We make construction toys and sell them through a large toy-shop chain that reopens our price every year. We need a push-along spider, built from a kit by children from six. It must look alive with no battery: as the child pushes it, eight legs walk and two jaws nod. Children take it apart and use the pieces with the rest of our range, so it has to share that range's pin hole.

This is a cheap to middling product, and cost matters at every piece. The child does the building; we only fill bags. The maker is a plastics moulder. Its moulds take at most four side slides, and it has no painting or two-colour work.

| Need | Target or limit |
|---|---|
| Volume | 100,000 kits a year |
| Size in any position | at most 160 wide, 125 long, 65 mm high |
| Mass, built | at most 110 g |
| Use | smooth indoor floors, pushed both ways and steered, 0.1 to 0.3 m/s |
| Walking | one full step in at most 200 mm of push |
| Child's hand pressing anywhere on the back | 25 N |
| Pushing a joint home | at most 20 N |
| Taking apart | by hand, without tools, 50 times |
| Free pin holes on the back | at least 8 |
| Safety | EN 71 |
| Range's pin hole | 12 mm grid in pieces 6 mm thick; bore 6.4 mm; recess 7.8 mm wide and 2 mm deep at each face |

The designer's answer:

**What the push has to do**

1. *Loads.* A 25 N hand in the middle of the back puts 12.5 N on each of two wheels; at a side edge, one wheel takes 22 N. If a jaw jams while the child pushes, a tyre with friction of 0.8 pulls the leg drive with 12.5 × 0.8 × 24.5 / 12 = 20 N when the crank is square to the beam, and with more at other angles. With no hand on it the toy weighs about 0.95 N. A tyre then carries some 0.3 N and, on a dusty floor, passes only 0.3 × 0.6 × 24.5 = 4 N mm, so the drive must run lightly.

2. *Two wheels and a skid.* Four wheels would scrub sideways in every turn. Two independent wheels and a sliding nose steer freely and save two wheels. The skid is shallow, so the body leans 16° nose-down.

**Walking and nodding from one crank**

3. *A four-bar linkage on each side.* Cams could move each leg separately, but would need followers and special pieces. Instead, each wheel is a crank. A beam pinned 12 mm from its centre carries four legs, and the beam's front end swings the jaw.

4. *The grid does not close.* The jaw pivots 48 mm ahead of the axle and 24 mm above it, 53.7 mm away. Its lower corner is 17.0 mm from that pivot.
   - A five-hole beam gives 48 + 17.0 = 65.0 mm, but the crank's stretch needs 12 + 53.7 = 65.7 mm. It locks.
   - A six-hole beam gives 12 + 60 = 72 mm against 53.7 + 17.0 = 70.7 mm. It locks too.

5. *One special piece makes up the length.* Wheel, beam and jaw stay on the grid. The block between beam and jaw has its two pegs 3.8 mm out of line, which makes the coupler 51.8 mm. The stretch then clears dead centre by 3.1 mm. Seven running bores with 0.1 mm of radial play each take up at most 0.7 mm. Beam and jaw meet at 45° to 140°, and the jaw swings 90°. A key between the beam's first two rings stops the block from turning and losing the length.

6. *Wheel size.* Nine grid holes fit a 45.6 mm pulley: the corner recesses reach a radius of 21.1 mm, and the groove's floor is at 21.9 mm. A 38 mm rubber band, stretched 15%, makes a 49 mm tyre. One turn, and so one step, takes π × 49 = 154 mm.

**A body that comes apart**

7. *Plates on blocks.* A one-piece hollow body would be cheaper to fill into bags, but useless for anything else. Two 5 × 4 plates sit on four 12 mm blocks. The fourth row matters: it leaves ten open holes on the back, where three rows would leave five.

8. *The neck.* A 3 × 5 plate runs under the body's top plate, between the blocks, and is held by four pins in two rows. A second one lies above, tied to the head's blocks. Its tail rests on the pins' heads, so it shares the prying load from the skid.

9. *Flat pieces.* All are ABS, which is stiff and moulds accurately. All but the wheel have a 1.2 mm rim; a ring stands round every hole, on a 1.6 mm web in the middle plane. Both faces are alike, so a child cannot fit one upside down. The outlines of plates, triangles and beams lie 5.85 mm from the holes, which leaves 0.3 mm between neighbours on the grid.

**Joints for small hands**

10. *Snaps with ramps on both flanks.* A square catch would hold for good. These lips stand 0.3 mm behind the bore's edge (0.5 mm on the soft legs) and slope both ways. The catching flank is 65° from the axis on pins, which wheels and ovals pry on, and 45° on connector blocks and skid.

11. *Running and fixed fits.* Running pins are 6.2 mm in the 6.4 mm bore, with 0.3 mm of end play. Fixed ones are 6.45 mm and split or sprung, so they take up the play.

12. *Journals apart from springs.* A plainly split pin would pinch under a wheel's load. Pivot pins, link pins and the pivot block therefore bear on two stiff pads, and separate fingers carry the lips. The axle is estimated to see 16 MPa under 12.5 N, still to be tested. If a jaw jams under a harder press or at another crank angle, the pivot block is estimated to unsnap, unharmed, at about 21 N, which spares the beam.

13. *Materials.* Blocks, link pins and pivot pins are acetal, which springs well and runs dry on ABS. The six fixing pins are PA6, because two of them carry the eyes, whose adhesive pads hold on it. Legs are TPE, so they bend when sat on. The skid is PP, which slides.

**Making**

- Everything but tyres and eyes is injection moulded; 100,000 kits a year is a volume that suits moulds, but whether it pays for them isn't worked out yet. Colour is in the resin, since there is no painting.
- Flat pieces need only a two-plate mould, with drafted pockets. The wheel needs two slides for its groove.
- Blocks use the full four slides. Pins part along their axis, with a core from each end.
- Blocks have two pin holes, so children get one place fewer to build on. With a third, recesses at full width would leave almost no wall between them, and narrowed to 7.3 mm they would miss your range's. The window in the side reaches 9.9 mm deep, to give the pins' tips room.
- One triangle serves as cheek and jaw, and one block design serves eight places.
- Bought: two rubber bands and two 8 mm self-adhesive eyes. There are no cables.

**Building it**

1. Snap four blocks into the lower body plate, then add link pins and ovals.
2. Push the axles out through the ovals. Snap on the wheels with a finger behind each axle's head, while the body is still open, and stretch on the tyres.
3. Pin the lower head plate under the upper body plate, and press both down.
4. Add the head's blocks, upper plate, face plate, eyes, skid and cheeks.
5. Hang the jaws, snap in the pivot blocks, press on the beams, pin them to the wheels and plug in the legs.

To refit a wheel later, take off its beam, then pull its oval off the link pins.

**Check against the brief**

| Target | Verdict |
|---|---|
| Size | Met: 144 wide, about 112 long and 57 mm high with the jaws at their furthest |
| Mass | Met by estimate: about 97 g |
| Both ways, steered, 0.1 to 0.3 m/s | Geometry met; the drive is estimated to ask 1.6 N mm of the tyre's 4, to be tested |
| Step | Met: 154 mm |
| 25 N anywhere on the back | To be tested at the front and side edges; open in the middle and at the rear edge, where the toy tips back, see below |
| Push-in, 20 N | To be tested; estimates are 5 to 16 N, but dry nylon pins may need more than 20 N, see below |
| Apart by hand, 50 times | To be tested |
| Free holes | Met: 10 |
| EN 71 | To be tested to parts 1, 2 and 3; the small pieces call for the under-three warning |
| Pin hole | Met, in flat pieces and blocks alike: 12 mm grid, 6.4 mm bore, recess 7.8 mm wide and 2 mm deep |
| Cost | Not costed; moulds, pieces and bag filling have to be priced before release |

Weak spots:

- **Neck.** A hand on the front edge of the back puts 25 × 20.5 / 50 = 10 N on the skid. At 37 mm from the front neck pins that is about 380 N mm, and their lips are estimated to start riding at 360. A second pair therefore joins the plates one row further back, in holes that the upper head plate covers anyway. The neck pries on the front edge of the body plate, 31 mm from the skid. The front pair, 5.9 mm behind that edge, would alone be pulled with 10 × 31 / 5.9 / 2 = 26 N on each pin; the second, 17.9 mm behind it, would alone see 10 × 31 / 17.9 / 2 = 9 N, against the 26 × 360 / 380 = 25 N at which a pin's lips are estimated to start riding. So if the front lips ride a little, the back ones should still hold. This is an estimate, and has to be tested. Under a harder press the neck opens rather than breaks.
- **Side edge.** A hand there puts 25 × 69 / 78.4 = 22 N on one wheel. Its axle then sees some 30 MPa, and if the toy is dragged sideways like that, the wheel may pull off. That drag pries with 22 × 0.8 × 24.5 = 430 N mm; what the axle's lips hold has to be worked out, and the lips deepened if it is less.
- **Balance.** The middle of the back lies 2 mm behind the axle, so a firm press there lifts the nose, and one at the rear edge tips the toy back onto its ovals. This stays open: it needs a foot under the tail, which isn't in the model yet, or an axle at least as far back as the rear edge, with a new linkage.
- **Pulling apart.** Pivot pins are estimated to let go at 38 to 47 N, because the wheels pry on them. A six-year-old must lever them, not pull; if children can't, the catching flank must be made gentler. Dry nylon pins may need 2.5 times their usual force, so any that usually takes over 20 / 2.5 = 8 N to push in would miss the limit. They must be conditioned with moisture before bagging, or get softer tongues.
- **Wrong hole.** A beam pinned to a wheel's corner hole locks, since 17.0 + 53.7 exceeds 51.8 + 17.0 mm. The instructions must show the right one.

Please don't release the kit until the neck has carried 25 N at the front edge.

design.py (build123d, millimetres) builds the pieces and their assembly, and ends with product, the parts list, where each made piece names the folder of its shop programs. Its other words: bodies: what moves as one, the first standing still; joins: how the copies of a body hold; joints: a tree, each at 0 in the pose drawn; rattles: tumbles in a closed room; loops: pins that close a linkage; rolls: how it runs on the floor; order: each copy with the way it comes from, and how far; show: about six seconds of the product at work; along: threaded on before the wire is fixed; carries: the load of its use; yearly: how many are made in a year; spec: the ratings, loads, sizes and flows of such a product.

FILE: design.py
"""Push-along spider of a junior construction kit: each wheel cranks a beam that walks four legs and nods a jaw."""
from functools import cache
from math import acos, asin, atan2, ceil, cos, degrees, floor, hypot, radians, sin, sqrt, tan

from build123d import *


# The kit's grid and its pin hole, which every piece shares
PITCH = 12
THICK = 6
BORE_D = 6.4
RECESS_D = 7.8
RECESS_DEPTH = 2
LEDGE_D = 7.7  # at the recess's floor
LEAD_IN = 0.2
EDGE = 5.85  # from a hole to the outline, so that neighbours on the grid clear each other
DRAFT = 0.5

# Flat pieces: a rim and a ring round each hole, on a web in the middle plane
RIM = 1.2
WEB = 1.6
RING_D = 9.7
EDGE_R = 0.4
POCKET_R = 0.4
FLOOR_R = 0.25
RING_R = 0.2
POCKET_DRAFT = 2
PLATE_RING_D = 10
PLATE_CORNER_R = 7
PAD_D = 3.2
PAD_HEIGHT = 0.8
BODY_GRID = (5, 4)
HEAD_GRID = (3, 5)
FACE_GRID = (3, 2)
OVAL_ARCS = ((12.5, 0, 40), (26, 40, 70), (46.5, 70, 90))  # radius, from and to in degrees: a quarter, from the end to the crown
OVAL_LENGTH = 2 * sum(r * (cos(radians(a)) - cos(radians(b))) for r, a, b in OVAL_ARCS)
OVAL_HEIGHT = 2 * sum(r * (sin(radians(b)) - sin(radians(a))) for r, a, b in OVAL_ARCS)
OVAL_TIE = 5  # joins the top and bottom rings to the rim
OVAL_LOOP = (23.5, 11)  # centre of the blind part ring at each shoulder

# Linkage. Wheel, beam and jaw are on the grid, where beam and rocker are 0.7 too short for the crank's stretch.
# The pivot block makes up the length: it is keyed to the beam, and its peg in the jaw stands further forward.
# Beam and rocker then meet at 45 to 140 degrees, and stay 3.1 from dead centre against 0.7 of play.
CRANK = PITCH
BEAM_LENGTH = 4 * PITCH
ROCKER = PITCH * sqrt(2)
BEAM_PEG = 1.3  # behind the middle of the pivot block
JAW_PEG = 2.5  # ahead of it; pegs in line would pass the stretch only by bending
COUPLER = BEAM_LENGTH + BEAM_PEG + JAW_PEG
KEY_LENGTH = 9  # between the beam's rims
KEY_WIDTH = 1.9  # between its first two rings
KEY_HEIGHT = 1.5
KEY_FOOT = 0.9  # carries the key behind the cube

# Pulley wheel and its rubber band
WHEEL_D = 45.6
WHEEL_POCKET_D = 41.8
WHEEL_PAD_D = 4
WHEEL_PAD_HEIGHT = 0.3
GROOVE_D = 43.8
TYRE_D = 49
TYRE_WIDTH = 3
TYRE_R = 0.8
TYRE_GRIP = 0.08  # the band is stretched by 15 % and bears on the groove's floor

# Snap ends of pins and pegs: two lips with a ramp on each flank, so that a child can pull the kit apart again
RUN_D = 6.2  # turns in the pin hole
GRIP_D = 6.45  # takes up the play in the pin hole; the lips do the holding
END_PLAY = 0.3  # of running pins
GAP = END_PLAY / 3
HOLLOW_D = 4.5
LIP_D = 7
LIP_LAND = 0.2
LIP_ARC = 56
PEG_FLANK = 45  # degrees from the axis, on the side that catches
PIN_FLANK = 65  # steeper where wheel, flank or neck pries
TIP_CHAMFER = 0.3
TIP_BACK = 0.1

# Split ends: a slit parts the tube into two tongues
SLIT = 2.2
THROAT = 4.2  # the slit widens below the lips, so that a child's thumb pushes a peg home
THROAT_R = 1
THROAT_END = 2.2  # from the far face of the piece that the lips catch
PIN_THROAT = 3.6
PIN_SLIT_FROM = 5.4
PIN_RELIEF = 4  # a window lets the fixing pin's shank spring in the first piece
PIN_FLOOR = 1.2  # between the hole in a pin's head and the roots of its tongues or fingers

# Ends that bear a load: two stiff pads on a cross web are the journal, and two spring fingers beside them carry the lips
FINGER_WIDTH = 2.6
FINGER_SLOT = 0.8
FINGER_ROOT_R = 0.3
CROSS_WEB = 1.2
PIN_FINGER = (5, 1.6)  # root along the shank, and thickness
PEG_FINGER = (0, 1.05)
LINK_FINGER = (0.4, 0.85)
COLLAR_D = 7.1  # link pin
COLLAR_LENGTH = 2 * RECESS_DEPTH - GAP  # stops on the ledge of a plate and of a block alike

# Hexagon head with a waist for the fingers
HEAD_AF = 10.3
HEAD_HEIGHT = THICK - GAP  # the neck plate bears on the heads at the nape
HEAD_CORNER_R = 0.6
HEAD_EDGE_R = 0.2
WAIST_R = 0.3
FLANGE = 1.3
WAIST_AF = 7.4
HEAD_HOLE_D = 4.2

# Cube with two pegs, two pin holes and a window
CUBE = PITCH
CUBE_R = 0.3
WINDOW_LENGTH = 9.6
WINDOW_WIDTH = CUBE - 2 * (THICK - RECESS_DEPTH)
WINDOW_DEPTH = (CUBE + RECESS_D) / 2  # past the pin holes, to give the pins' tips room
WINDOW_R = 0.6
CUBE_POCKET = 10
CUBE_POCKET_DEPTH = 0.5
CUBE_RING_D = 9.6
PIVOT_PEGS = ((1, -BEAM_PEG, GRIP_D, 0), (-1, JAW_PEG, RUN_D, END_PLAY))  # face, place, shank and end play

# Legs: knees as (outward, sideways, up) from the plug, and the thickness at the root, the two knees and the tip
LONG_LEG = [(-0.8, -0.3, -0.4), (7.4, 0, 6), (18.3, 0, 5.8), (23, 0, 1.2)]
SHORT_LEG = [(-0.8, 0.3, -0.2), (5.4, 4.8, 5), (11.4, 11.4, 5.2), (16.5, 11.3, 2)]
LEG_D = (4.9, 3.7, 2.8, 2.2)
KNEE_R = 2.6
TOE_R = 1
PLUG_COLLAR_D = 7.6
PLUG_D = 6.7  # squeezed in the bore, so that the legs stay as they are turned
PLUG_LIP_D = 7.4
PLUG_SLIT = 1.2
PLUG_SLIT_FROM = 2.4

# Skid: a shallow bowl on a peg
SKID_D = 37
SKID_RIM = 2.5  # below the head plate
SKID_DEPTH = 10.5
SKID_WALL = 1.5
SKID_POST_D = 7.2
SKID_RIB = 1.1
SKID_RIB_TOP = 5.5
SKID_RIB_FOOT = 10
SKID_R = ((SKID_D / 2) ** 2 + (SKID_DEPTH - SKID_RIM) ** 2) / (2 * (SKID_DEPTH - SKID_RIM))

# Googly eye
EYE_D = 8
EYE_BACK = 0.5
EYE_HEIGHT = 2.6
EYE_FILM = 0.25
PUPIL_D = 4.6
PUPIL_THICK = 0.3
PUPIL_OFF = 0.8

# Layout in the body's frame: origin on the wheel axis, x across, y to the rear, z square to the plates
BODY_PLATE_Y = PITCH / 2
BODY_PLATE_Z = (CUBE + THICK) / 2
BODY_BLOCK_X = 2 * PITCH
HEAD_BLOCK_X = PITCH
HEAD_BLOCK_Z = CUBE
NAPE_Y, TEMPLE_Y, EYE_Y, NOSE_Y = (-row * PITCH for row in (1, 2, 3, 4))
NECK_Z = HEAD_BLOCK_Z + BODY_PLATE_Z
FACE_Z = NECK_Z + THICK
EYE_Z = FACE_Z + THICK / 2 + HEAD_HEIGHT
OVAL_X = BODY_BLOCK_X + (CUBE + THICK) / 2
WHEEL_X = OVAL_X + THICK + 2 * GAP
CHEEK_X = HEAD_BLOCK_X + (CUBE + THICK) / 2
JAW_X = CHEEK_X + THICK + 2 * GAP
BEAM_X = WHEEL_X + THICK + 2 * GAP
PIVOT_BLOCK_X = BEAM_X - (THICK + CUBE) / 2
JAW_PIVOT = (NOSE_Y, HEAD_BLOCK_Z + PITCH)

CRANK_ANGLE = {-1: 131, 1: 146}
EYE_TURN = {-1: 8, 1: 33}
PIN_TURN = {"axle": 90, "crank": 45, "jaw": 30, "nape": 30}
LEG_TURN = {-1: (7, 23), 1: (4, -4)}  # front and rear plug
SIDES = (-1, 1)


def polar(origin, radius, angle):
    return origin[0] + radius * cos(radians(angle)), origin[1] + radius * sin(radians(angle))


def heading(a, b):
    return degrees(atan2(b[1] - a[1], b[0] - a[0]))


def grid(columns, rows):
    return [((i - (columns - 1) / 2) * PITCH, (j - (rows - 1) / 2) * PITCH) for i in range(columns) for j in range(rows)]


def rocker_angle(crank_angle):
    """Direction from the jaw's pivot to its lower corner, where the beam pulls."""
    pin = polar((0, 0), CRANK, crank_angle)
    span = hypot(pin[0] - JAW_PIVOT[0], pin[1] - JAW_PIVOT[1])
    return heading(JAW_PIVOT, pin) - degrees(acos((span**2 + ROCKER**2 - COUPLER**2) / (2 * span * ROCKER)))


TRIANGLE_HOLES = [(x, y) for x, y in grid(3, 3) if x + y <= 0]
OVAL_HOLES = grid(3, 3) + [(s * 2 * PITCH, 0) for s in SIDES]
BEAM_HOLES = grid(5, 1)
WHEEL_HOLES = grid(3, 3)

CRANK_PIN = {s: polar((0, 0), CRANK, CRANK_ANGLE[s]) for s in SIDES}
JAW_ANGLE = {s: rocker_angle(CRANK_ANGLE[s]) for s in SIDES}
JAW_CORNER = {s: polar(JAW_PIVOT, ROCKER, JAW_ANGLE[s]) for s in SIDES}
BEAM_ANGLE = {s: heading(JAW_CORNER[s], CRANK_PIN[s]) for s in SIDES}
BEAM_FRONT = {s: polar(CRANK_PIN[s], -BEAM_LENGTH, BEAM_ANGLE[s]) for s in SIDES}
JAW_LOW, JAW_HIGH = (end(rocker_angle(a) for a in range(360)) for end in (min, max))

# The body leans forward until the skid meets the floor
LEAN = degrees(atan2(SKID_R - SKID_DEPTH, -NOSE_Y) + asin((TYRE_D / 2 - SKID_R) / hypot(SKID_R - SKID_DEPTH, NOSE_Y)))
BODY = Location((0, 0, TYRE_D / 2), (LEAN, 0, 0))
TOP = Plane.XY.offset(THICK / 2)
ON_FLOOR = (Align.CENTER, Align.CENTER, Align.MIN)


# ---------------------------------------------------------------- shared features
def pockets(field, rings, ring_d):
    """What is left of a face between the rings, with its tips rounded."""
    with BuildSketch() as left:
        add(field)
        with Locations(rings):
            Circle(ring_d / 2, mode=Mode.SUBTRACT)
        tips = [v for face in left.faces() for v in face.outer_wire().vertices() if is_tip(face, v)]
        fillet(tips, POCKET_R)
    return left.sketch


def is_tip(face, vertex):
    """Whether two edges meet there at an angle."""
    ways = [edge.tangent_at(Vector(vertex)) for edge in face.edges() if any((Vector(v) - Vector(vertex)).length < 1e-5 for v in edge.vertices())]
    return len(ways) == 2 and ways[0].cross(ways[1]).length > 0.05


@cache
def pin_hole(depth):
    """The kit's hole from a face at z = 0 downward: a recess for lips and collars, then the bore."""
    with BuildPart() as hole:
        with BuildSketch(Plane.XZ):
            Polygon((0, 0), (0, -depth), (BORE_D / 2, -depth), (BORE_D / 2, -RECESS_DEPTH), (LEDGE_D / 2, -RECESS_DEPTH), (RECESS_D / 2, -LEAD_IN), (RECESS_D / 2 + LEAD_IN, 0), align=None)
        revolve(axis=Axis.Z)
    return hole.part


def flat_piece(blank, cored, holes, pads=(), pad_d=PAD_D, pad_height=PAD_HEIGHT):
    """A flat piece, alike on both faces: the upper half of its blank gets pockets, ejector pads and pin holes, and is mirrored."""
    with BuildPart() as piece:
        add(blank)
        fillet(piece.faces().sort_by(Axis.Z)[-1].edges(), EDGE_R)
        outline = piece.faces().sort_by(Axis.Z)[-1].edges()
        for pocket in cored.faces():
            with BuildPart(mode=Mode.SUBTRACT) as core:
                extrude(TOP * pocket, amount=(THICK - WEB) / 2, dir=(0, 0, -1))
                draft(core.faces() - core.faces().filter_by(Plane.XY), TOP, -POCKET_DRAFT)
                fillet(core.faces().sort_by(Axis.Z)[0].edges(), FLOOR_R)
        fillet([edge for face in piece.faces().group_by(Axis.Z)[-1] for wire in face.wires() for edge in wire.edges() if edge not in outline], RING_R)
        with Locations([(x, y, THICK / 2) for x, y in holes]):
            add(pin_hole(THICK / 2), mode=Mode.SUBTRACT)
        if pads:
            with Locations([(x, y, WEB / 2) for x, y in pads]):
                Cylinder(pad_d / 2, pad_height, align=ON_FLOOR)
        mirror(about=Plane.XY)
    return piece.part


def rimmed(outline, holes, ring_d=RING_D, pads=()):
    """A flat piece whose rim follows its outline."""
    blank = extrude(outline, amount=THICK / 2, taper=DRAFT)
    return flat_piece(blank, pockets(offset(outline, -RIM), holes, ring_d), holes, pads)


@cache
def snap_end(shank_d, layers, play, flank=PEG_FLANK, lip_d=LIP_D):
    """A shank along +z through so many flat pieces, with a ramped lip that catches in the last one's recess."""
    catch, tip = layers * THICK - RECESS_DEPTH + play, layers * THICK - TIP_BACK
    foot, crest = (catch + (d - BORE_D) / 2 / tan(radians(flank)) for d in (shank_d, lip_d))
    nose, root = tip - TIP_CHAMFER, shank_d / 2 - TIP_CHAMFER
    with BuildPart() as end:
        with BuildSketch(Plane.YZ):
            Polygon((0, 0), (shank_d / 2, 0), (shank_d / 2, nose), (root, tip), (0, tip), align=None)
        revolve(axis=Axis.Z)
        # Two narrow lips, which pass the bore when the tongues give
        for side in SIDES:
            with BuildSketch(Plane.XZ.rotated((0, 0, 90 - 90 * side - LIP_ARC / 2))):
                Polygon((root, foot), (shank_d / 2, foot), (lip_d / 2, crest), (lip_d / 2, crest + LIP_LAND), (shank_d / 2, nose), (root, nose), align=None)
            revolve(axis=Axis.Z, revolution_arc=LIP_ARC)
    return end.part


@cache
def slit(start, end, width=SLIT, throat=None):
    """The slit, through along y, that parts a shank into two tongues; a throat at its bottom makes them softer."""
    with BuildPart() as cutter:
        with BuildSketch(Plane.XZ):
            bottom = start + THROAT_R if throat else start
            with Locations((0, (bottom + end + width) / 2)):
                SlotOverall(end + width - bottom, width, rotation=90)
            if throat:
                with Locations((0, start)):
                    RectangleRounded(throat, end - THROAT_END - start, THROAT_R, align=(Align.CENTER, Align.MIN))
        extrude(amount=RECESS_D / 2, both=True)
    return cutter.part


@cache
def hollow(mouth, bottom, diameter=HOLLOW_D):
    """The drafted core of a pin, from its mouth to its bottom along z."""
    with BuildPart() as core:
        with BuildSketch(Plane.XY.offset(mouth)):
            Circle(diameter / 2)
        extrude(amount=bottom - mouth, taper=DRAFT)
    return core.part


@cache
def finger_core(shank_d, tip, web_end, root, thickness):
    """What is cored out of a shank to free two fingers, at +x and -x. The cross web runs along y, and above it the tip is a plain tube."""
    with BuildPart() as core:
        with BuildSketch(Plane.XY.offset(tip)):
            Rectangle(shank_d - 2 * thickness, FINGER_WIDTH + 2 * FINGER_SLOT)
            with GridLocations(0, FINGER_WIDTH + FINGER_SLOT, 1, 2):
                Rectangle(PITCH, FINGER_SLOT)
            Rectangle(CROSS_WEB, PITCH, mode=Mode.SUBTRACT)
        extrude(amount=root - tip, taper=DRAFT)
        fillet(core.edges().group_by(Axis.Z)[0], FINGER_ROOT_R)
        add(hollow(tip, web_end))
    return core.part


# ---------------------------------------------------------------- flat pieces
def plate(columns, rows):
    with BuildSketch() as outline:
        RectangleRounded((columns - 1) * PITCH + 2 * EDGE, (rows - 1) * PITCH + 2 * EDGE, PLATE_CORNER_R)
    return rimmed(outline.sketch, grid(columns, rows), PLATE_RING_D, grid(columns - 1, rows) + grid(columns, rows - 1))


def make_body_plate():
    return plate(*BODY_GRID)


def make_head_plate():
    return plate(*HEAD_GRID)


def make_face_plate():
    return plate(*FACE_GRID)


def make_triangle():
    """Cheek and jaw; the origin is the hole in the middle of the long side."""
    with BuildSketch() as outline:
        Polygon((-PITCH, -PITCH), (PITCH, -PITCH), (-PITCH, PITCH), align=None)
        offset(amount=EDGE)
    return rimmed(outline.sketch, TRIANGLE_HOLES)


def make_beam():
    with BuildSketch() as outline:
        SlotCenterToCenter(BEAM_LENGTH, 2 * EDGE)
    return rimmed(outline.sketch, BEAM_HOLES)


def make_oval():
    with BuildSketch() as outline:
        with BuildLine():
            at = (OVAL_LENGTH / 2, 0)
            for radius, start, end in OVAL_ARCS:
                at = JernArc(at, polar((0, 0), 1, start + 90), radius, end - start) @ 1
            mirror(about=Plane.YZ)
            mirror(about=Plane.XZ)
        make_face()
    with BuildSketch() as field:
        add(outline.sketch)
        offset(amount=-RIM)
        with GridLocations(0, OVAL_HEIGHT, 1, 2):
            Rectangle(OVAL_TIE, THICK, mode=Mode.SUBTRACT)
    loops = [(u * OVAL_LOOP[0], v * OVAL_LOOP[1]) for u in SIDES for v in SIDES]
    with BuildSketch() as eyelets:
        with Locations(loops):
            Circle(RECESS_D / 2)
        add(field.sketch, mode=Mode.INTERSECT)
        fillet([v for face in eyelets.faces() for v in face.vertices() if is_tip(face, v)], POCKET_R)
    blank = extrude(outline.sketch, amount=THICK / 2, taper=DRAFT)
    return flat_piece(blank, pockets(field.sketch, OVAL_HOLES + loops, RING_D) + eyelets.sketch, OVAL_HOLES)


def make_wheel():
    """A pulley with nine holes on the grid, and four ejector pads between them."""
    with BuildPart() as blank:
        with BuildSketch(Plane.XZ):
            Polygon((0, 0), (GROOVE_D / 2, 0), (GROOVE_D / 2, TYRE_WIDTH / 2), (WHEEL_D / 2, TYRE_WIDTH / 2 + GAP), (WHEEL_D / 2, THICK / 2), (0, THICK / 2), align=None)
        revolve(axis=Axis.Z)
    with BuildSketch() as field:
        Circle(WHEEL_POCKET_D / 2)
    return flat_piece(blank.part, pockets(field.sketch, WHEEL_HOLES, RING_D), WHEEL_HOLES, grid(2, 2), WHEEL_PAD_D, WHEEL_PAD_HEIGHT)


# ---------------------------------------------------------------- connectors
@cache
def pin_head():
    """The origin is under the head, and the shank will point to +z."""
    with BuildPart() as head:
        with BuildSketch(Plane.XY.offset(-FLANGE), Plane.XY.offset(-HEAD_HEIGHT)) as flange:
            RegularPolygon(HEAD_AF / 2, 6, major_radius=False)
            fillet(flange.vertices(), HEAD_CORNER_R)
        extrude(amount=FLANGE)
        fillet(head.edges().filter_by(Plane.XY), HEAD_EDGE_R)
        with BuildSketch(Plane.XY.offset(-FLANGE)):
            RegularPolygon(WAIST_AF / 2, 6, major_radius=False)
        waist = extrude(amount=2 * FLANGE - HEAD_HEIGHT)
        fillet(head.edges().filter_by(lambda edge: waist.is_inside(edge.center())).filter_by(Plane.XY), WAIST_R)
    return head.part


def pivot_pin_cores():
    """The hole in the head, and the room round the fingers; the cross web runs through the whole bore of the second piece."""
    tip = 2 * THICK
    return hollow(-HEAD_HEIGHT, PIN_FINGER[0] - PIN_FLOOR, HEAD_HOLE_D), finger_core(RUN_D, tip, tip - RECESS_DEPTH + END_PLAY, *PIN_FINGER)


def make_pivot_pin():
    """Two flat pieces turn on it. It goes in with 13 N and lets go at about 40."""
    with BuildPart() as pin:
        add(pin_head())
        add(snap_end(RUN_D, 2, END_PLAY, PIN_FLANK), rotation=(0, 0, 90))
        add(pivot_pin_cores(), rotation=(0, 0, 90), mode=Mode.SUBTRACT)
    return pin.part


def fixing_pin_cores():
    return hollow(-HEAD_HEIGHT, PIN_SLIT_FROM - PIN_FLOOR, HEAD_HOLE_D), hollow(2 * THICK, PIN_SLIT_FROM)


def make_fixing_pin():
    """Holds two flat pieces together; of nylon, to which the eye's pad sticks."""
    with BuildPart() as pin:
        add(pin_head())
        add(snap_end(GRIP_D, 2, 0, PIN_FLANK))
        add(fixing_pin_cores(), mode=Mode.SUBTRACT)
        add(slit(PIN_SLIT_FROM, 2 * THICK, throat=PIN_THROAT), mode=Mode.SUBTRACT)
        with BuildSketch(Plane.XZ):
            with Locations((0, PIN_SLIT_FROM - PIN_FLOOR)):
                RectangleRounded(PIN_THROAT, PIN_RELIEF, THROAT_R, align=(Align.CENTER, Align.MAX))
        extrude(amount=RECESS_D / 2, both=True, mode=Mode.SUBTRACT)
    return pin.part


def link_pin_core():
    return finger_core(GRIP_D, THICK, COLLAR_LENGTH / 2, *LINK_FINGER)


def make_link_pin():
    """Joins a flat piece to a block; its collar lies in the two recesses, and leaves the fingers free"""
    with BuildPart() as pin:
        add(snap_end(GRIP_D, 1, 0, PIN_FLANK))
        with BuildSketch():
            Circle(COLLAR_D / 2)
            Rectangle(PITCH, FINGER_WIDTH + FINGER_SLOT, mode=Mode.SUBTRACT)
        extrude(amount=COLLAR_LENGTH / 2)
        add(link_pin_core(), mode=Mode.SUBTRACT)
        mirror(about=Plane.XY)
    return pin.part


def cube():
    """A pin hole right through along y, and at -x the window that hollows it; the pegs will stand along z."""
    faces = [Plane(origin=Vector(way) * CUBE / 2, x_dir=(0, 0, 1), z_dir=way) for way in ((0, 1, 0), (0, -1, 0))]
    with BuildPart() as body:
        Box(CUBE, CUBE, CUBE)
        fillet(body.edges(), CUBE_R)
        with BuildSketch(Plane.YZ.offset(-CUBE / 2)):
            RectangleRounded(WINDOW_WIDTH, WINDOW_LENGTH, WINDOW_R)
        extrude(amount=WINDOW_DEPTH, taper=DRAFT, mode=Mode.SUBTRACT)
        with BuildSketch(*faces) as corners:
            Rectangle(CUBE_POCKET, CUBE_POCKET)
            Circle(CUBE_RING_D / 2, mode=Mode.SUBTRACT)
            with PolarLocations(CUBE_RING_D / 2, 4):
                Rectangle(CUBE_POCKET / 2, CUBE_POCKET / 2, mode=Mode.SUBTRACT)
            fillet(corners.vertices(), POCKET_R / 2)
        extrude(amount=-CUBE_POCKET_DEPTH, mode=Mode.SUBTRACT)
        with Locations(*faces):
            add(cube_hole(), mode=Mode.SUBTRACT)
    return body.part


def cube_hole():
    return pin_hole(THICK - RECESS_DEPTH + GAP)


def peg_seat(side, y=0, lips=(1, 0, 0)):
    """Where a peg stands on the cube's +z or -z face, and the way that its lips look."""
    return Plane(origin=(0, y, side * CUBE / 2), x_dir=lips, z_dir=(0, 0, side))


def make_connector_block():
    with BuildPart() as peg:
        add(snap_end(GRIP_D, 1, 0))
        add(hollow(THICK, 0), mode=Mode.SUBTRACT)
        add(slit(0, THICK, throat=THROAT), mode=Mode.SUBTRACT)
    with BuildPart() as block:
        add(cube())
        with Locations(*(peg_seat(side, lips=(0, 1, 0)) for side in SIDES)):
            add(peg.part)
    return block.part


def pivot_peg_core(shank_d):
    return finger_core(shank_d, THICK, THICK - RECESS_DEPTH + END_PLAY, *PEG_FINGER)


def make_pivot_block():
    """Peg and key at +z are fast in the beam, and the peg at -z turns in the jaw. y points forward: the beam pulls in line with the pegs' cross webs, and puts no torque on the key."""
    with BuildPart() as block:
        add(cube())
        for side, y, shank_d, play in PIVOT_PEGS:
            with Locations(peg_seat(side, y)):
                add(snap_end(shank_d, 1, play, PIN_FLANK))
                add(pivot_peg_core(shank_d), mode=Mode.SUBTRACT)
        with BuildSketch(Plane.YZ) as key:
            root, face, back = CUBE_POCKET_DEPTH - CUBE / 2, CUBE / 2, -BEAM_PEG - (PITCH + KEY_WIDTH) / 2
            Polygon((root, face - KEY_FOOT), (root, face), (back + KEY_WIDTH, face), (back + KEY_WIDTH, face + KEY_HEIGHT), (back, face + KEY_HEIGHT), (back, face - KEY_FOOT), align=None)
            chamfer(key.vertices().group_by(Axis.Y)[-1], TIP_CHAMFER)
        extrude(amount=KEY_LENGTH / 2, both=True)
    return block.part


# ---------------------------------------------------------------- legs, skid, bought pieces
def leg(knees):
    """One tapering leg with two knees and a round toe."""
    with BuildPart() as limb:
        with BuildLine() as line:
            FilletPolyline(knees, radius=KNEE_R)
        for k, run in enumerate(line.wire().order_edges()):
            way = run % 0
            start = Plane(origin=run @ 0, z_dir=way, x_dir=way.cross(way.cross(Vector(0, 0, 1))))
            if run.geom_type == GeomType.LINE:
                with Locations(start):
                    Cone(LEG_D[k // 2] / 2, LEG_D[k // 2 + 1] / 2, run.length, align=ON_FLOOR)
            else:
                with BuildSketch(start):
                    Circle(LEG_D[k // 2 + 1] / 2)
                revolve(axis=Axis(run.arc_center, way.cross(run % 1)), revolution_arc=degrees(run.length / KNEE_R))
        fillet(limb.faces().filter_by(GeomType.PLANE).sort_by(Axis.X)[-1].edges(), TOE_R)
    return limb.part


@cache
def make_leg_pair_a():
    """A split plug along -x with a long leg straight out and a short one toward +y."""
    inward = Plane(origin=(0, 0, 0), x_dir=(0, 1, 0), z_dir=(-1, 0, 0))
    limbs = [leg(LONG_LEG), leg(SHORT_LEG)]
    with BuildPart() as pair:
        with BuildSketch(inward):
            Circle(PLUG_COLLAR_D / 2)
        extrude(amount=RECESS_DEPTH)
        with Locations(inward):
            add(snap_end(PLUG_D, 1, 0, lip_d=PLUG_LIP_D))
        for limb in limbs:
            add(limb)
        with Locations(inward):
            add(slit(PLUG_SLIT_FROM, THICK, PLUG_SLIT), mode=Mode.SUBTRACT)
    return pair.part


def make_leg_pair_b():
    with BuildPart() as pair:
        add(make_leg_pair_a())
        mirror(about=Plane.XZ, mode=Mode.REPLACE)
    return pair.part


def make_skid():
    """The origin is on the underside of the head plate; four ribs round the post bear on the ring of its hole"""
    centre, foot = (0, SKID_R - SKID_DEPTH), SKID_WALL / 2 - SKID_DEPTH
    with BuildPart() as skid:
        with BuildSketch(Plane.XY.offset(foot)):
            Circle(SKID_POST_D / 2)
        extrude(amount=-foot, taper=DRAFT)
        for turn in (45, -45):
            with BuildSketch(Plane.XY.offset(foot)):
                Rectangle(2 * SKID_RIB_FOOT, SKID_RIB, rotation=turn)
            extrude(amount=-foot, taper=DRAFT)
        with BuildSketch(Plane.XZ):
            Polygon((0, foot), (SKID_RIB_FOOT, foot), (SKID_RIB_TOP, 0), (0, 0), align=None)
            with Locations(centre):
                Circle(SKID_R - SKID_WALL / 2, mode=Mode.INTERSECT)
        revolve(axis=Axis.Z, mode=Mode.INTERSECT)
        with BuildSketch(Plane.XZ) as bowl:
            with Locations(centre):
                Circle(SKID_R)
                Circle(SKID_R - SKID_WALL, mode=Mode.SUBTRACT)
            with Locations((0, -SKID_RIM)):
                Rectangle(SKID_D, SKID_DEPTH, align=(Align.MIN, Align.MAX), mode=Mode.INTERSECT)
            fillet(bowl.vertices().sort_by(Axis.X)[-1], EDGE_R)
        revolve(axis=Axis.Z)
        add(snap_end(GRIP_D, 1, 0))
        add(hollow(THICK, SKID_WALL - SKID_DEPTH + LEAD_IN), mode=Mode.SUBTRACT)
        add(slit(LEAD_IN / 2, THICK, throat=THROAT), mode=Mode.SUBTRACT)
    return skid.part


def make_tyre():
    with BuildPart() as tyre:
        with BuildSketch(Plane.XZ):
            with Locations(((GROOVE_D - TYRE_GRIP) / 2, 0)):
                RectangleRounded((TYRE_D - GROOVE_D + TYRE_GRIP) / 2, TYRE_WIDTH, TYRE_R, align=(Align.MIN, Align.CENTER))
        revolve(axis=Axis.Z)
    return tyre.part


def make_eye_back():
    with BuildPart() as back:
        Cylinder(EYE_D / 2, EYE_BACK, align=ON_FLOOR)
    return back.part


def make_eye_pupil():
    with BuildPart() as pupil:
        Cylinder(PUPIL_D / 2, PUPIL_THICK, align=ON_FLOOR)
    return pupil.part


def make_eye_dome():
    with BuildPart() as dome:
        with BuildSketch(Plane.XZ):
            Ellipse(EYE_D / 2, EYE_HEIGHT - EYE_BACK)
            Ellipse(EYE_D / 2 - EYE_FILM, EYE_HEIGHT - EYE_BACK - EYE_FILM, mode=Mode.SUBTRACT)
            Rectangle(EYE_D, EYE_D, align=(Align.MIN, Align.MIN), mode=Mode.INTERSECT)
        revolve(axis=Axis.Z)
    return dome.part


# ---------------------------------------------------------------- places
def level(x, y, z, turn=0):
    """Parallel to the plates."""
    return BODY * Pos(x, y, z) * Rot(0, 0, turn)


def downward(x, y, z, turn=0):
    return level(x, y, z, turn) * Rot(180, 0, 0)


def upright(x, place, turn=0, way=1):
    """On a flank, at place (y, z): the piece's z points to +x, or to -x if way is -1."""
    return BODY * Pos(x, *place) * Plane.YZ.location * Rot(0, 0, turn) * Rot(90 - 90 * way, 0, 0)


def on_beam(side, hole):
    """On the beam's outer face, at a hole counted from the front; x points outward."""
    place = polar(BEAM_FRONT[side], hole * PITCH, BEAM_ANGLE[side])
    return BODY * Pos(side * (BEAM_X + THICK / 2), *place) * Rot(BEAM_ANGLE[side] + LEG_TURN[side][hole - 2], 0, 0) * Rot(0, 0, 90 - 90 * side)


def point(x, place):
    return [round(v, 4) for v in (BODY * Pos(x, *place)).position]


if __name__ == "__main__":
    body_plate, head_plate, face_plate = make_body_plate(), make_head_plate(), make_face_plate()
    oval, triangle, beam, wheel, tyre, skid = make_oval(), make_triangle(), make_beam(), make_wheel(), make_tyre(), make_skid()
    connector_block, pivot_block = make_connector_block(), make_pivot_block()
    pivot_pin, fixing_pin, link_pin = make_pivot_pin(), make_fixing_pin(), make_link_pin()
    legs_a, legs_b = make_leg_pair_a(), make_leg_pair_b()
    eye_back, eye_pupil, eye_dome = make_eye_back(), make_eye_pupil(), make_eye_dome()
    corners = [(s, y) for y in (PITCH, -PITCH) for s in SIDES]

    assembly = Compound(children=[
        level(0, BODY_PLATE_Y, -BODY_PLATE_Z) * body_plate,  # Body plate-1
        level(0, BODY_PLATE_Y, BODY_PLATE_Z) * body_plate,  # Body plate-2
        level(0, TEMPLE_Y, BODY_PLATE_Z - THICK) * head_plate,  # Head plate-1
        level(0, TEMPLE_Y, NECK_Z) * head_plate,  # Head plate-2
        level(0, (EYE_Y + NOSE_Y) / 2, FACE_Z) * face_plate,  # Face plate-1
        *[level(s * BODY_BLOCK_X, y, 0, -90) * connector_block for s, y in corners],  # Connector block
        *[upright(s * HEAD_BLOCK_X, (TEMPLE_Y, HEAD_BLOCK_Z)) * connector_block for s in SIDES],  # Connector block
        *[level(s * HEAD_BLOCK_X, NOSE_Y, HEAD_BLOCK_Z, -90) * connector_block for s in SIDES],  # Connector block
        *[upright(s * (BODY_BLOCK_X + CUBE / 2), (y, 0), 90) * link_pin for s, y in corners],  # Link pin
        *[level(s * HEAD_BLOCK_X, TEMPLE_Y, HEAD_BLOCK_Z - CUBE / 2) * link_pin for s in SIDES],  # Link pin
        *[upright(s * (HEAD_BLOCK_X + CUBE / 2), (NOSE_Y, HEAD_BLOCK_Z), 90) * link_pin for s in SIDES],  # Link pin
        *[level(s * HEAD_BLOCK_X, TEMPLE_Y, HEAD_BLOCK_Z + CUBE / 2) * link_pin for s in SIDES],  # Link pin
        *[downward(s * HEAD_BLOCK_X, NAPE_Y, BODY_PLATE_Z + THICK / 2, PIN_TURN["nape"]) * fixing_pin for s in SIDES],  # Fixing pin
        *[downward(s * PITCH, EYE_Y, FACE_Z + THICK / 2, EYE_TURN[s]) * fixing_pin for s in SIDES],  # Fixing pin
        *[downward(s * HEAD_BLOCK_X, NAPE_Y + PITCH, BODY_PLATE_Z + THICK / 2) * fixing_pin for s in SIDES],  # Fixing pin
        *[upright(s * OVAL_X, (PITCH, 0)) * oval for s in SIDES],  # Oval
        *[upright(s * CHEEK_X, (NOSE_Y + PITCH, HEAD_BLOCK_Z + PITCH)) * triangle for s in SIDES],  # Cheek
        *[upright(s * JAW_X, JAW_PIVOT, JAW_ANGLE[s] - heading((0, 0), (-PITCH, PITCH))) * triangle for s in SIDES],  # Jaw
        *[upright(s * WHEEL_X, (0, 0), CRANK_ANGLE[s]) * wheel for s in SIDES],  # Wheel
        *[upright(s * WHEEL_X, (0, 0)) * tyre for s in SIDES],  # Tyre
        *[upright(s * BEAM_X, polar(BEAM_FRONT[s], BEAM_LENGTH / 2, BEAM_ANGLE[s]), BEAM_ANGLE[s]) * beam for s in SIDES],  # Beam
        *[upright(s * PIVOT_BLOCK_X, polar(JAW_CORNER[s], JAW_PEG, BEAM_ANGLE[s]), BEAM_ANGLE[s] + 90 * s, s) * pivot_block for s in SIDES],  # Pivot block
        *[upright(s * (OVAL_X - THICK / 2 - GAP), (0, 0), PIN_TURN["axle"], s) * pivot_pin for s in SIDES],  # Pivot pin
        *[upright(s * (BEAM_X + THICK / 2 + GAP), CRANK_PIN[s], PIN_TURN["crank"], -s) * pivot_pin for s in SIDES],  # Pivot pin
        *[upright(s * (JAW_X + THICK / 2 + GAP), JAW_PIVOT, PIN_TURN["jaw"], -s) * pivot_pin for s in SIDES],  # Pivot pin
        on_beam(-1, 2) * legs_a,  # Leg pair A-1
        on_beam(1, 3) * legs_a,  # Leg pair A-2
        on_beam(-1, 3) * legs_b,  # Leg pair B-1
        on_beam(1, 2) * legs_b,  # Leg pair B-2
        level(0, NOSE_Y, 0) * skid,  # Skid-1
        *[level(s * PITCH, EYE_Y, EYE_Z) * eye_back for s in SIDES],  # Eye back
        *[level(s * PITCH, EYE_Y + PUPIL_OFF, EYE_Z + EYE_BACK) * eye_pupil for s in SIDES],  # Eye pupil
        *[level(s * PITCH, EYE_Y, EYE_Z + EYE_BACK) * eye_dome for s in SIDES],  # Eye dome
    ])

GREEN, RED, YELLOW, BLACK = "#8cc63a plastic", "#d8261f plastic", "#f5a000 plastic", "#1a1a1a plastic"
EYE = "self-adhesive googly eye 8 mm"
ACROSS = [1, 0, 0]
UP = list(BODY.z_axis.direction)
DOWN = [-v for v in UP]
FLANKS = (("left", -1, 1), ("right", 1, 2))  # name, side, number of its copies
LEGS = {-1: ["Leg pair A-1", "Leg pair B-1"], 1: ["Leg pair A-2", "Leg pair B-2"]}


def put(copies, way, travel=12):
    return {"put": copies, "from": way, "travel": travel}


def each_flank(*steps):
    """The same steps on both flanks, from outside; a step is a piece's name and the number of its left copy."""
    return [put([f"{name}-{first + n - 1}"], [side, 0, 0], 14) for name, first in steps for _, side, n in FLANKS]


product = {
    "name": "Push-along toy spider from a construction kit",
    "yearly": 100000,
    "pieces": {
        "Body plate": {"folder": "body_plate", "material": "ABS", "finish": GREEN},
        "Head plate": {"folder": "head_plate", "material": "ABS", "finish": GREEN},
        "Face plate": {"folder": "face_plate", "material": "ABS", "finish": GREEN},
        "Oval": {"folder": "oval", "material": "ABS", "finish": RED},
        "Cheek": {"folder": "triangle", "material": "ABS", "finish": RED},
        "Jaw": {"folder": "triangle", "material": "ABS", "finish": RED},
        "Beam": {"folder": "beam", "material": "ABS", "finish": YELLOW},
        "Wheel": {"folder": "wheel", "material": "ABS", "finish": BLACK},
        "Connector block": {"folder": "connector_block", "material": "acetal (POM)", "finish": BLACK},
        "Pivot block": {"folder": "pivot_block", "material": "acetal (POM)", "finish": BLACK},
        "Link pin": {"folder": "link_pin", "material": "acetal (POM)", "finish": BLACK},
        "Pivot pin": {"folder": "pivot_pin", "material": "acetal (POM)", "finish": BLACK},
        "Fixing pin": {"folder": "fixing_pin", "material": "PA6", "finish": BLACK},
        "Leg pair A": {"folder": "leg_pair_a", "material": "TPE", "finish": "#f0c08c plastic"},
        "Leg pair B": {"folder": "leg_pair_b", "material": "TPE", "finish": "#f0c08c plastic"},
        "Skid": {"folder": "skid", "material": "PP", "finish": "#f2f2ec plastic"},
        "Tyre": {"bought": "rubber band 38 x 3 x 3", "material": "rubber NR", "finish": "#f0d48c rubber"},
        "Eye back": {"bought": EYE, "material": "PVC", "finish": "white plastic"},
        "Eye pupil": {"bought": EYE, "material": "PVC", "finish": "black plastic", "rattles": True},
        "Eye dome": {"bought": EYE, "material": "PET", "finish": "clear"},
    },
    "bodies": {
        "frame": ["Body plate-1"],
        # Pivot pins run free in both pieces that they join; each is listed with one of them
        **{f"{name} wheel": [f"Wheel-{n}", f"Tyre-{n}", f"Pivot pin-{n}", f"Pivot pin-{n + 2}"] for name, _, n in FLANKS},
        **{f"{name} beam": [f"Beam-{n}", f"Pivot block-{n}", *LEGS[side]] for name, side, n in FLANKS},
        **{f"{name} jaw": [f"Jaw-{n}"] for name, _, n in FLANKS},
    },
    # Blocks 1-4 stand in the body, 5-6 at the temples, 7-8 in the nose; link pin k sits in block k.
    # Link pins 9-10 tie the neck plate to the temples, so that its tail bears on the fixing pins' heads and shares the neck's load with their lips.
    # Fixing pins 1-2 and, a row further back, 5-6 join head and body, 3-4 carry the eyes; pivot pins 1-2 are axles, 3-4 crank pins, 5-6 jaw pivots.
    "joins": [
        *[[f"Connector block-{k}", f"Body plate-{p}", "snap"] for k in (1, 2, 3, 4) for p in (1, 2)],
        *[[f"Link pin-{k}", f"Connector block-{k}", "snap"] for k in range(1, 9)],
        *[join for _, side, n in FLANKS for join in (
            [f"Link pin-{n}", f"Oval-{n}", "snap"],
            [f"Link pin-{n + 2}", f"Oval-{n}", "snap"],
            [f"Fixing pin-{n}", "Head plate-1", "snap"],
            [f"Fixing pin-{n + 4}", "Head plate-1", "snap"],
            [f"Link pin-{n + 4}", "Head plate-1", "snap"],
            [f"Link pin-{n + 8}", f"Connector block-{n + 4}", "snap"],
            [f"Link pin-{n + 8}", "Head plate-2", "snap"],
            [f"Connector block-{n + 6}", "Head plate-1", "snap"],
            [f"Connector block-{n + 6}", "Head plate-2", "snap"],
            [f"Fixing pin-{n + 2}", "Head plate-2", "snap"],
            [f"Eye back-{n}", f"Fixing pin-{n + 2}", "glue"],  # the eye's own adhesive pad
            [f"Connector block-{n + 4}", f"Cheek-{n}", "snap"],
            [f"Link pin-{n + 6}", f"Cheek-{n}", "snap"],
            [f"Pivot pin-{n + 4}", f"Cheek-{n}", "snap"],
            [f"Pivot pin-{n}", f"Wheel-{n}", "snap"],
            [f"Pivot pin-{n + 2}", f"Wheel-{n}", "snap"],
            [f"Fixing pin-{n}", "Body plate-2", "press"],  # a sprung shank that only takes up play: head and lips hold the plate
            [f"Fixing pin-{n + 4}", "Body plate-2", "press"],
            [f"Fixing pin-{n + 2}", "Face plate-1", "press"],  # the same sprung shank
            [f"Tyre-{n}", f"Wheel-{n}", "press"],  # stretched over a flange into the groove
            [f"Pivot block-{n}", f"Beam-{n}", "snap"],
            *[[legs, f"Beam-{n}", "snap"] for legs in LEGS[side]],
        )],
        ["Skid-1", "Head plate-1", "snap"],
    ],
    "joints": [joint for name, side, _ in FLANKS for joint in (
        {"name": f"{name} wheel", "type": "hinge", "on": "frame", "moves": f"{name} wheel", "at": point(side * OVAL_X, (0, 0)), "axis": ACROSS},
        {"name": f"{name} crank", "type": "hinge", "on": f"{name} wheel", "moves": f"{name} beam", "at": point(side * BEAM_X, CRANK_PIN[side]), "axis": ACROSS},
        {"name": f"{name} jaw", "type": "hinge", "on": "frame", "moves": f"{name} jaw", "at": point(side * JAW_X, JAW_PIVOT), "axis": ACROSS, "range": [floor(JAW_LOW - JAW_ANGLE[side]), ceil(JAW_HIGH - JAW_ANGLE[side])]},
    )],
    # The pivot block's inner peg snaps into the jaw and turns there
    "loops": [{"between": [f"{name} beam", f"{name} jaw"], "at": point(side * JAW_X, JAW_CORNER[side]), "axis": ACROSS} for name, side, _ in FLANKS],
    "rolls": {"along": [0, -1, 0], "wheels": [[f"{name} wheel", f"Tyre-{n}"] for name, _, n in FLANKS]},
    "order": [
        {"put": ["Body plate-1"]},
        put([f"Connector block-{k}" for k in (1, 2, 3, 4)], UP),
        *each_flank(("Link pin", 1), ("Link pin", 3), ("Oval", 1)),
        *[put([f"Pivot pin-{n}"], [-side, 0, 0], 24) for _, side, n in FLANKS],
        # The wheels go on while the body is open, with a finger behind each axle's head; to refit one later, its oval is pulled off the link pins
        *each_flank(("Wheel", 1), ("Tyre", 1)),
        {"group": "deck", "steps": [{"put": ["Head plate-1"]}, put(["Body plate-2"], UP), put(["Fixing pin-1", "Fixing pin-2"], UP, 14), put(["Fixing pin-5", "Fixing pin-6"], UP, 14)]},
        put(["@deck"], UP, 30),
        put(["Link pin-5", "Link pin-6"], UP),
        put([f"Connector block-{k}" for k in (5, 7, 8)], UP),
        put(["Connector block-6"], UP),
        put(["Link pin-9", "Link pin-10"], UP),
        put(["Head plate-2"], UP),
        put(["Face plate-1"], UP),
        put(["Fixing pin-3", "Fixing pin-4"], UP, 14),
        *[put([f"Eye back-{n}", f"Eye pupil-{n}", f"Eye dome-{n}"], UP) for _, _, n in FLANKS],
        put(["Skid-1"], DOWN),
        *each_flank(("Link pin", 7)),
        *[{"put": [f"Cheek-{n}"], "path": [[side * 8, 0, 0], [0, -30, 0]]} for _, side, n in FLANKS],
        *each_flank(("Jaw", 1), ("Pivot pin", 5), ("Pivot block", 1), ("Beam", 1), ("Pivot pin", 3)),
        *[put(LEGS[side], [side, 0, 0]) for side in SIDES],
    ],
    "show": [{"move": {"roll": 310}, "seconds": 4, "steady": True}, {"move": {"roll": 155}, "seconds": 2, "steady": True}],
    "carries": [{"on": ["Body plate-2"], "newtons": 25}],  # a child's hand
    "spec": {"grams": 97, "size": [144, 110, None], "use": "toy"},
}
